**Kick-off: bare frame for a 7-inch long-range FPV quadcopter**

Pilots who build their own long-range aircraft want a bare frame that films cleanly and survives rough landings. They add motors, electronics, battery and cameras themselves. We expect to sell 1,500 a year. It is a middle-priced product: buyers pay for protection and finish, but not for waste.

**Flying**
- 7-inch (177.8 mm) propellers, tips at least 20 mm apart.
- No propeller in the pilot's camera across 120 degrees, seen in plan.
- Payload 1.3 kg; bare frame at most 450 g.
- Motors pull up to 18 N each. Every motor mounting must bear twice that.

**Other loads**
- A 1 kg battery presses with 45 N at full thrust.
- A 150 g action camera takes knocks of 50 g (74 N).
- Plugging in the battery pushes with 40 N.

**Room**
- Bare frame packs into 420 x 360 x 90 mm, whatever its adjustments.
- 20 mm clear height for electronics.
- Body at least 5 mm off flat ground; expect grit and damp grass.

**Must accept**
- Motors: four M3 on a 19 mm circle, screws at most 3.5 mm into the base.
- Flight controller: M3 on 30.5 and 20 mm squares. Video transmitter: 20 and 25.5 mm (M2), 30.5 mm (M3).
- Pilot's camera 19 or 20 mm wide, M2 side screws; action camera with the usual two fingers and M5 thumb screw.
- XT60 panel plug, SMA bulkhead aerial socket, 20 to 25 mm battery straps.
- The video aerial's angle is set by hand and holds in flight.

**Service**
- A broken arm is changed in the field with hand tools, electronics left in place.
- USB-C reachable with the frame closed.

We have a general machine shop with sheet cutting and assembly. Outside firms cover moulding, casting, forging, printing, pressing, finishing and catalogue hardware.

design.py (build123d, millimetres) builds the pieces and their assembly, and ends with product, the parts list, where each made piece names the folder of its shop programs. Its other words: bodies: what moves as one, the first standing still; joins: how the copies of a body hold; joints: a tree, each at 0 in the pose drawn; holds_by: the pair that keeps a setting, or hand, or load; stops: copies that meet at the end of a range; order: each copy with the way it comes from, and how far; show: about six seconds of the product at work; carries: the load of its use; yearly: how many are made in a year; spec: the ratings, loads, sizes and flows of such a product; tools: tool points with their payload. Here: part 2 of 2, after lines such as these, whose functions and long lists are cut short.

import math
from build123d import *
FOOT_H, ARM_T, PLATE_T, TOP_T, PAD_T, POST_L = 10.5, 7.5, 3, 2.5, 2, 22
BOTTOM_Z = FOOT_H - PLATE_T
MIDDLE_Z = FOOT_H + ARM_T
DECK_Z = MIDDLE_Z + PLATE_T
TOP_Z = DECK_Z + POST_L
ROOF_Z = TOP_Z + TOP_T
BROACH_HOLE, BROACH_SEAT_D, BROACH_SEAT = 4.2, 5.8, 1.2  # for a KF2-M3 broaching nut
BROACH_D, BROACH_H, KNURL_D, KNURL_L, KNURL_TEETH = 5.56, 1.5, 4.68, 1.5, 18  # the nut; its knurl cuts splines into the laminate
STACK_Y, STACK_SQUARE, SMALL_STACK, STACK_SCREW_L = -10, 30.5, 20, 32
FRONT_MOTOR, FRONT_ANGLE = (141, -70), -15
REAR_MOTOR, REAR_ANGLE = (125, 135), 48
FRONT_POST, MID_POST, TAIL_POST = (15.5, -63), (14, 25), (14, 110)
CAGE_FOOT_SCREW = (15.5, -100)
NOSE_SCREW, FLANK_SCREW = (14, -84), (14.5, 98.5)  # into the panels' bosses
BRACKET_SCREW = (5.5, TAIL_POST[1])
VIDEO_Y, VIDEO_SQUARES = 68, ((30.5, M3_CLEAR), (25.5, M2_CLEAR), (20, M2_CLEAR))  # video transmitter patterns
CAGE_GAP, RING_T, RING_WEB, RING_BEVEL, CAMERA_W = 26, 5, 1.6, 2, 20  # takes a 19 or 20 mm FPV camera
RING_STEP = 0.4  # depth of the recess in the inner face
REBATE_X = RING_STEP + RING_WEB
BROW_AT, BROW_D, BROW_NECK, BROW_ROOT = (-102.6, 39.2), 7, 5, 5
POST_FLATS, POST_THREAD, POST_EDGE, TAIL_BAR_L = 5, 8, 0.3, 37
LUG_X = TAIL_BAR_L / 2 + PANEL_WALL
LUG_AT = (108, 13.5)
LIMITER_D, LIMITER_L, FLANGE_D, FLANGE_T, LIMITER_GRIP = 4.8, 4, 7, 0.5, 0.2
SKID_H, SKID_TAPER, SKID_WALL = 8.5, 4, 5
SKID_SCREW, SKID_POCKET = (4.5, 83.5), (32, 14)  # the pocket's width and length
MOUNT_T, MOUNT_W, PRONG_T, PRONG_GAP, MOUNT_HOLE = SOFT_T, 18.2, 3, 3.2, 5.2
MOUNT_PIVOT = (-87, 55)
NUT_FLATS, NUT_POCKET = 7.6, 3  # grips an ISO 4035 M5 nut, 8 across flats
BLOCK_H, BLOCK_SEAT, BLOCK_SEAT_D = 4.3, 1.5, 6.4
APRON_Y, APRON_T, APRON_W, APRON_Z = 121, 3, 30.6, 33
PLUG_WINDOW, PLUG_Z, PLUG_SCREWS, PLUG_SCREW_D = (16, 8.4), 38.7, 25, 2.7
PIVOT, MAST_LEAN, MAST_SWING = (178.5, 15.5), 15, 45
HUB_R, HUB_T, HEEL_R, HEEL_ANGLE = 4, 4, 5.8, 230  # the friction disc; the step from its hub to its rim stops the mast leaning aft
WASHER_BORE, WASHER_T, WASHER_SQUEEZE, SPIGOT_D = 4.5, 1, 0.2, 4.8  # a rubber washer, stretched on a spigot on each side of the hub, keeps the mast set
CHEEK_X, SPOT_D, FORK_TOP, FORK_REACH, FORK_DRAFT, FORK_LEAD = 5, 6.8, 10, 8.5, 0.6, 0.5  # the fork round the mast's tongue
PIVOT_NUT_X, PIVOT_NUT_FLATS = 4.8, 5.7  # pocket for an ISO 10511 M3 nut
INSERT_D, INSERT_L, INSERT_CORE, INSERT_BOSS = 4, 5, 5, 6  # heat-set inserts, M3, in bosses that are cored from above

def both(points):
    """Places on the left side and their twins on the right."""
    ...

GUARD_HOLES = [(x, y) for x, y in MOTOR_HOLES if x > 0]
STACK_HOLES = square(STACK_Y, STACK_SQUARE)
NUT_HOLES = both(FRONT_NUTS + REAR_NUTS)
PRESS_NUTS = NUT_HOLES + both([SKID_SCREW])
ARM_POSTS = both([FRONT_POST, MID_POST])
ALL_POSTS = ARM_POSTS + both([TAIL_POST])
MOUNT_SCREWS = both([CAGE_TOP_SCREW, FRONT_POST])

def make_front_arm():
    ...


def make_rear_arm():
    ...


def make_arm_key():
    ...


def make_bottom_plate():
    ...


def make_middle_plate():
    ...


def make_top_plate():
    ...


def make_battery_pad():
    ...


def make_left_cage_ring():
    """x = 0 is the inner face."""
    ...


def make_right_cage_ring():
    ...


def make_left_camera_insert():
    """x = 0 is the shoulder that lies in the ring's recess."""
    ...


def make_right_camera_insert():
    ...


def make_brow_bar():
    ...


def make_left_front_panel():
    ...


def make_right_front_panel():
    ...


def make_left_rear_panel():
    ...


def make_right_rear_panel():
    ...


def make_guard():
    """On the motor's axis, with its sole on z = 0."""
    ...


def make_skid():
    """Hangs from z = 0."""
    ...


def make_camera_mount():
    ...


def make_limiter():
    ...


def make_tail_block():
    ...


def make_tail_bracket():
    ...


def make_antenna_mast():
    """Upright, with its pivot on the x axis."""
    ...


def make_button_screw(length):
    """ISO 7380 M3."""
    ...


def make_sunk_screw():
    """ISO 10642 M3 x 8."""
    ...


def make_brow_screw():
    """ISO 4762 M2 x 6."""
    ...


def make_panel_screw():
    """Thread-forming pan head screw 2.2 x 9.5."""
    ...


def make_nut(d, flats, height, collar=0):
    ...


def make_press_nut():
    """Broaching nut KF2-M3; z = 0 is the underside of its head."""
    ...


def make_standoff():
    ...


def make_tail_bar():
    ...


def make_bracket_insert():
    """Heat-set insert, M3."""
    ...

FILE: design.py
def make_friction_washer():
    """As sold, before it is stretched and squeezed."""
    with BuildPart() as part:
        with BuildSketch():
            Circle(HUB_R)
            Circle(WASHER_BORE / 2, mode=Mode.SUBTRACT)
        extrude(amount=WASHER_T)
    return part.part


def upward(places, z):
    return [Location((x, y, z), (180, 0, 0)) for x, y in places]


def downward(places, z):
    return [Location((x, y, z)) for x, y in places]


def inward(x, place):
    return [Location((side * x, *place), (0, side * 90, 0)) for side in (1, -1)]


def arm_places(motor, angle):
    """The right arm is the left one turned over."""
    left = Location((*motor, 0), (0, 0, angle))
    return [Location((0, 0, FOOT_H)) * left, Location((0, 0, MIDDLE_Z), (0, 180, 0)) * left]


GUARD_PLACES = [Location((side * x, y, 0), (0, 0, 90 + side * (angle - 90))) for (x, y), angle in ((FRONT_MOTOR, FRONT_ANGLE), (REAR_MOTOR, REAR_ANGLE)) for side in (1, -1)]

if __name__ == "__main__":
    front_arm, rear_arm, guard, standoff, limiter = make_front_arm(), make_rear_arm(), make_guard(), make_standoff(), make_limiter()
    button = {length: make_button_screw(length) for length in (8, 10, 12, 14, 20, STACK_SCREW_L)}
    press_nut, stack_nut, bracket_insert, washer = make_press_nut(), make_nut(3, 5.5, 1.8), make_bracket_insert(), make_friction_washer()
    sunk_screw, brow_screw, panel_screw = make_sunk_screw(), make_brow_screw(), make_panel_screw()
    assembly = Compound(children=[
        Location((0, 0, BOTTOM_Z)) * make_bottom_plate(),  # Bottom plate-1
        Location((0, 0, MIDDLE_Z)) * make_middle_plate(),  # Middle plate-1
        Location((0, 0, TOP_Z)) * make_top_plate(),  # Top plate-1
        Location((0, 0, ROOF_Z)) * make_battery_pad(),  # Battery pad-1
        Location((0, 0, FOOT_H)) * make_arm_key(),  # Arm key-1
        *[place * front_arm for place in arm_places(FRONT_MOTOR, FRONT_ANGLE)],  # Front arm
        *[place * rear_arm for place in arm_places(REAR_MOTOR, REAR_ANGLE)],  # Rear arm
        *[place * guard for place in GUARD_PLACES],  # Guard
        *[place * standoff for place in downward(ALL_POSTS, DECK_Z)],  # Standoff
        Location((CAGE_GAP / 2, 0, 0)) * make_left_cage_ring(),  # Left cage ring-1
        Location((-CAGE_GAP / 2, 0, 0)) * make_right_cage_ring(),  # Right cage ring-1
        Location((CAGE_GAP / 2 + RING_STEP, 0, 0)) * make_left_camera_insert(),  # Left camera insert-1
        Location((-CAGE_GAP / 2 - RING_STEP, 0, 0)) * make_right_camera_insert(),  # Right camera insert-1
        Location((-CAGE_GAP / 2, *BROW_AT), (0, 90, 0)) * make_brow_bar(),  # Brow bar-1
        Location((-TAIL_BAR_L / 2, *LUG_AT), (0, 90, 0)) * make_tail_bar(),  # Tail bar-1
        Location() * make_left_front_panel(),  # Left front panel-1
        Location() * make_right_front_panel(),  # Right front panel-1
        Location() * make_left_rear_panel(),  # Left rear panel-1
        Location() * make_right_rear_panel(),  # Right rear panel-1
        Location((0, 0, MIDDLE_Z)) * make_skid(),  # Skid-1
        Location() * make_camera_mount(),  # Camera mount-1
        *[place * limiter for place in downward(MOUNT_SCREWS, ROOF_Z)],  # Limiter
        *[foot * place * limiter for foot in GUARD_PLACES for place in upward(GUARD_HOLES, FOOT_H)],  # Limiter
        Location() * make_tail_block(),  # Tail block-1
        Location() * make_tail_bracket(),  # Tail bracket-1
        Location((0, *PIVOT), (-MAST_LEAN, 0, 0)) * make_antenna_mast(),  # Antenna mast-1
        *[place * washer for place in inward(HUB_T / 2, PIVOT)],  # Friction washer
        *[place * bracket_insert for place in upward(both([BRACKET_SCREW]), DECK_Z)],  # Bracket insert
        *[place * press_nut for place in downward(PRESS_NUTS, DECK_Z - BROACH_SEAT)],  # Press nut
        *[place * button[14] for place in upward(NUT_HOLES, BOTTOM_Z)],  # Arm screw
        *[place * button[20] for place in upward(ARM_POSTS, BOTTOM_Z)],  # Standoff screw
        *[place * button[STACK_SCREW_L] for place in upward(STACK_HOLES, BOTTOM_Z)],  # Stack screw
        *[place * stack_nut for place in downward(STACK_HOLES, DECK_Z)],  # Stack nut
        *[place * button[8] for place in upward(both([CAGE_FOOT_SCREW]), BOTTOM_Z) + upward(both([TAIL_POST]), MIDDLE_Z)],  # Plate screw
        *[place * button[8] for place in upward(both([SKID_SCREW]), MIDDLE_Z - SKID_WALL)],  # Skid screw
        *[place * button[8] for place in inward(LUG_X, LUG_AT)],  # Lug screw
        *[place * button[12] for place in downward(MOUNT_SCREWS, ROOF_Z + LIMITER_L)],  # Mount screw
        *[place * button[10] for place in downward(both([TAIL_POST]), ROOF_Z + BLOCK_SEAT)],  # Block screw
        *[place * sunk_screw for place in downward(both([MID_POST]), ROOF_Z)],  # Top screw
        *[place * panel_screw for place in upward(both([NOSE_SCREW]), BOTTOM_Z) + upward(both([FLANK_SCREW]), MIDDLE_Z)],  # Panel screw
        *[place * button[8] for place in upward(both([BRACKET_SCREW]), MIDDLE_Z)],  # Bracket screw
        *[place * brow_screw for place in inward(CAGE_GAP / 2 + REBATE_X, BROW_AT)],  # Brow screw
        inward(CHEEK_X, PIVOT)[0] * button[14],  # Pivot screw-1
        inward(PIVOT_NUT_X, PIVOT)[1] * make_nut(3, 5.5, 2.4, 1.6),  # Pivot nut-1
        Location((MOUNT_W / 2 - NUT_POCKET, *MOUNT_PIVOT), (0, 90, 0)) * make_nut(5, 8, 2.5),  # Mount nut-1
    ])

CARBON, BLACK, SMOKE, ANODISED = "#5c585e plastic", "#232226 plastic", "#403e43 plastic", "#3a393d anodised"


def made(name, material, finish):
    return {name: {"folder": name.lower().replace(" ", "_"), "material": material, "finish": finish}}


def female(*spans):
    return [{"male": False, "d": 3, "pitch": 0.5, "from": [0, 0, a], "to": [0, 0, b]} for a, b in spans]


def bought_spacer(length, grams):
    return {"bought": f"hexagon standoff M3 x {length}, female-female, {POST_FLATS} across flats, aluminium", "material": "aluminium", "finish": ANODISED, "grams": grams,
            "threads": female((0, POST_THREAD), (length, length - POST_THREAD))}


def copies(name, *numbers):
    return [f"{name}-{k}" for k in numbers]


def put(names, way, travel):
    return {"put": names, "from": way, "travel": travel}


UP, DOWN, LEFT, RIGHT = [0, 0, 1], [0, 0, -1], [1, 0, 0], [-1, 0, 0]
GUARD_LIMITERS = {f"Guard-{k}": copies("Limiter", 2 * k + 3, 2 * k + 4) for k in (1, 2, 3, 4)}

product = {
    "name": "7-inch FPV drone frame",
    "yearly": 1500,
    "pieces": {
        **made("Bottom plate", "phenolic laminate", CARBON),
        **made("Middle plate", "phenolic laminate", CARBON),
        **made("Top plate", "phenolic laminate", CARBON),
        **made("Front arm", "phenolic laminate", CARBON),
        **made("Rear arm", "phenolic laminate", CARBON),
        **made("Arm key", "phenolic laminate", CARBON),
        **made("Battery pad", "rubber EPDM", "#57545a rubber"),
        **made("Guard", "TPU", CARBON),
        **made("Skid", "TPU", SMOKE),
        **made("Brow bar", "aluminium 6061-T6", ANODISED),
        **made("Limiter", "aluminium 6061-T6", ANODISED),
        **made("Left cage ring", "aluminium 7075-T6", ANODISED),
        **made("Right cage ring", "aluminium 7075-T6", ANODISED),
        **made("Left camera insert", "silicone", BLACK),
        **made("Right camera insert", "silicone", BLACK),
        **made("Left front panel", "PC-ABS", SMOKE),
        **made("Right front panel", "PC-ABS", SMOKE),
        **made("Left rear panel", "PC-ABS", SMOKE),
        **made("Right rear panel", "PC-ABS", SMOKE),
        **made("Camera mount", "TPU", SMOKE),
        **made("Tail block", "PA6-GF30", SMOKE),
        **made("Tail bracket", "PA6-GF30", SMOKE),
        **made("Antenna mast", "PA6-GF30", CARBON),
        "Standoff": bought_spacer(POST_L, 1),
        "Tail bar": bought_spacer(TAIL_BAR_L, 1.9),
        "Press nut": {"bought": "broaching nut KF2-M3, knurled, for laminates", "material": "steel", "finish": "blackened steel", "grams": 0.25, "threads": female((BROACH_H, -KNURL_L))},
        "Bracket insert": {"bought": f"INSERT M3x{INSERT_L}"},
        "Friction washer": {"bought": f"rubber washer {WASHER_BORE} x {2 * HUB_R} x {WASHER_T}, EPDM 70 Shore A", "material": "rubber EPDM", "finish": "black rubber", "grams": 0.04},
        # The machine screws that come from below carry a nylon locking patch, so a standoff's upper screw frees first; they are listed plain
        "Arm screw": {"bought": "ISO7380 M3x14", "finish": "stainless steel"},
        "Standoff screw": {"bought": "ISO7380 M3x20"},
        "Stack screw": {"bought": f"ISO7380 M3x{STACK_SCREW_L}", "finish": "blackened steel"},
        "Stack nut": {"bought": "thin hexagon nut M3, 5.5 across flats, 1.8 high", "material": "steel", "finish": "blackened steel", "grams": 0.27, "threads": female((0, 1.8))},
        "Plate screw": {"bought": "ISO7380 M3x8"},
        "Skid screw": {"bought": "ISO7380 M3x8"},
        "Lug screw": {"bought": "ISO7380 M3x8", "finish": "stainless steel"},
        "Mount screw": {"bought": "ISO7380 M3x12", "finish": "stainless steel"},
        "Block screw": {"bought": "ISO7380 M3x10", "finish": "blackened steel"},
        "Top screw": {"bought": "ISO10642 M3x8", "finish": "blackened steel"},
        "Panel screw": {"bought": "TAPPING 2.2x9.5", "finish": "blackened steel"},
        "Bracket screw": {"bought": "ISO7380 M3x8", "finish": "blackened steel"},
        "Brow screw": {"bought": "ISO4762 M2x6", "finish": "blackened steel"},
        "Pivot screw": {"bought": "ISO7380 M3x14", "finish": "blackened steel"},
        "Pivot nut": {"bought": "ISO10511 M3", "finish": "blackened steel"},
        "Mount nut": {"bought": "ISO4035 M5", "finish": "blackened steel"},
    },
    "bodies": {"frame": ["Bottom plate-1"], "mast": ["Antenna mast-1", *copies("Friction washer", 1, 2)]},
    "joins": [
        *[[nut, "Middle plate-1", "press"] for nut in copies("Press nut", *range(1, 11))],
        *[[guard, arm, "press"] for guard, arm in zip(copies("Guard", 1, 2, 3, 4), copies("Front arm", 1, 2) + copies("Rear arm", 1, 2))],
        ["Left camera insert-1", "Left cage ring-1", "press"],
        ["Right camera insert-1", "Right cage ring-1", "press"],
        *[[part, "Camera mount-1", "press"] for part in ["Mount nut-1", *copies("Limiter", 1, 2, 3, 4)]],
        *[[limiter, guard, "press"] for guard, limiters in GUARD_LIMITERS.items() for limiter in limiters],
        *[[insert, "Tail bracket-1", "press"] for insert in copies("Bracket insert", 1, 2)],
        *[[washer, "Antenna mast-1", "press"] for washer in copies("Friction washer", 1, 2)],
        ["Battery pad-1", "Top plate-1", "glue"],
    ],
    "joints": [{"name": "mast", "type": "hinge", "on": "frame", "moves": "mast", "at": [0, *PIVOT], "axis": LEFT, "range": [-MAST_SWING, MAST_SWING],
                "holds_by": ["Friction washer-1", "Tail bracket-1"]}],
    "stops": [{"joint": "mast", "at": end, "between": ["Antenna mast-1", "Tail bracket-1"]} for end in (-MAST_SWING, MAST_SWING)],
    "order": [
        {"put": ["Bottom plate-1"]},
        # Eight screws stand in the bottom plate as pilots: each arm drops over one and is clocked by another, and the deck follows over all
        put(copies("Stack screw", 1, 2, 3, 4) + copies("Standoff screw", 1, 2, 3, 4), DOWN, 40),
        *[put([arm], UP, 35) for arm in copies("Front arm", 1, 2) + copies("Rear arm", 1, 2)],
        put(["Arm key-1"], UP, 35),
        {"group": "deck", "steps": [{"put": ["Middle plate-1"]}, put(copies("Press nut", *range(1, 11)), UP, 10)]},
        put(["@deck"], UP, 30),
        put(copies("Stack nut", 1, 2, 3, 4), UP, 25),
        put(copies("Standoff", *range(1, 7)), UP, 25),
        put(copies("Arm screw", *range(1, 9)) + copies("Plate screw", 3, 4), DOWN, 20),
        {"group": "cage", "steps": [
            {"put": ["Left cage ring-1"]},
            put(["Left camera insert-1"], RIGHT, 10),
            put(["Brow bar-1"], RIGHT, 10),
            put(["Brow screw-1"], LEFT, 12),
            {"group": "right ring", "steps": [{"put": ["Right cage ring-1"]}, put(["Right camera insert-1"], LEFT, 10)]},
            put(["@right ring"], RIGHT, 15),
            put(["Brow screw-2"], RIGHT, 12)]},
        put(["@cage"], UP, 20),
        put(copies("Plate screw", 1, 2), DOWN, 12),
        {"group": "tail", "steps": [
            {"put": ["Tail bracket-1"]},
            put(copies("Bracket insert", 1, 2), DOWN, 10),
            {"group": "mast", "steps": [{"put": ["Antenna mast-1"]}, put(["Friction washer-1"], LEFT, 8), put(["Friction washer-2"], RIGHT, 8)]},
            put(["@mast"], [0, 1, 0], 25),
            put(["Pivot nut-1"], RIGHT, 12),
            put(["Pivot screw-1"], LEFT, 20)]},
        put(["@tail"], UP, 30),
        put(copies("Bracket screw", 1, 2), DOWN, 12),
        put(["Left rear panel-1", "Right rear panel-1"], UP, 40),
        put(["Tail bar-1"], DOWN, 12),
        put(["Lug screw-1"], LEFT, 12),
        put(["Lug screw-2"], RIGHT, 12),
        put(["Left front panel-1", "Right front panel-1"], UP, 40),
        put(copies("Panel screw", 1, 2, 3, 4), DOWN, 12),
        put(["Top plate-1"], UP, 15),
        put(copies("Top screw", 1, 2), UP, 12),
        {"group": "mount", "steps": [{"put": ["Camera mount-1"]}, put(["Mount nut-1"], LEFT, 15), put(copies("Limiter", 1, 2, 3, 4), UP, 20)]},
        put(["@mount"], UP, 15),
        put(copies("Mount screw", 1, 2, 3, 4), UP, 20),
        put(["Tail block-1"], UP, 20),
        put(copies("Block screw", 1, 2), UP, 15),
        put(["Skid-1"], DOWN, 15),
        put(copies("Skid screw", 1, 2), DOWN, 15),
        put(["Battery pad-1"], UP, 10),
        *[{"group": f"foot {k}", "steps": [{"put": [guard]}, put(limiters, DOWN, 15)]} for k, (guard, limiters) in enumerate(GUARD_LIMITERS.items(), 1)],
        put([f"@foot {k}" for k in (1, 2, 3, 4)], DOWN, 15),
    ],
    "show": [{"move": {"mast": -MAST_SWING}, "seconds": 1.8}, {"move": {"mast": MAST_SWING}, "seconds": 2.6}, {"move": {"mast": 0}, "seconds": 1.6}],
    "tools": [{"on": "Top plate-1", "at": [0, STACK_Y, ROOF_Z + PAD_T], "payload_kg": 1.3}],
    "carries": [{"on": ["Battery pad-1"], "newtons": 10}, {"on": ["Camera mount-1"], "newtons": 1.5}],
    "spec": {
        "grams": 365,
        "loads": [
            *[{"on": arm, "newtons": 36, "way": UP, "at": [*motor, MIDDLE_Z]} for arm, motor in (("Front arm-1", FRONT_MOTOR), ("Rear arm-1", REAR_MOTOR))],  # twice peak thrust
            {"on": "Top plate-1", "newtons": 45, "way": DOWN, "at": [0, VIDEO_Y, ROOF_Z]},  # a 1 kg battery at full thrust
            {"on": "Tail block-1", "newtons": 40, "way": [0, -1, 0], "at": [PLUG_SCREWS / 2, APRON_Y + APRON_T / 2, PLUG_Z]},  # plugging the battery in
            {"on": "Camera mount-1", "newtons": 74, "way": [0, -1, 0], "at": [0, *MOUNT_PIVOT]},  # a 150 g camera in a knock of 50 g
            {"joint": "mast", "newtons": 30},
        ],
        "mates": [["Front arm-1", "PCD 19"], ["Rear arm-1", "PCD 19"], ["Middle plate-1", "holes 30.5"], ["Middle plate-1", "holes 20"]],
    },
}
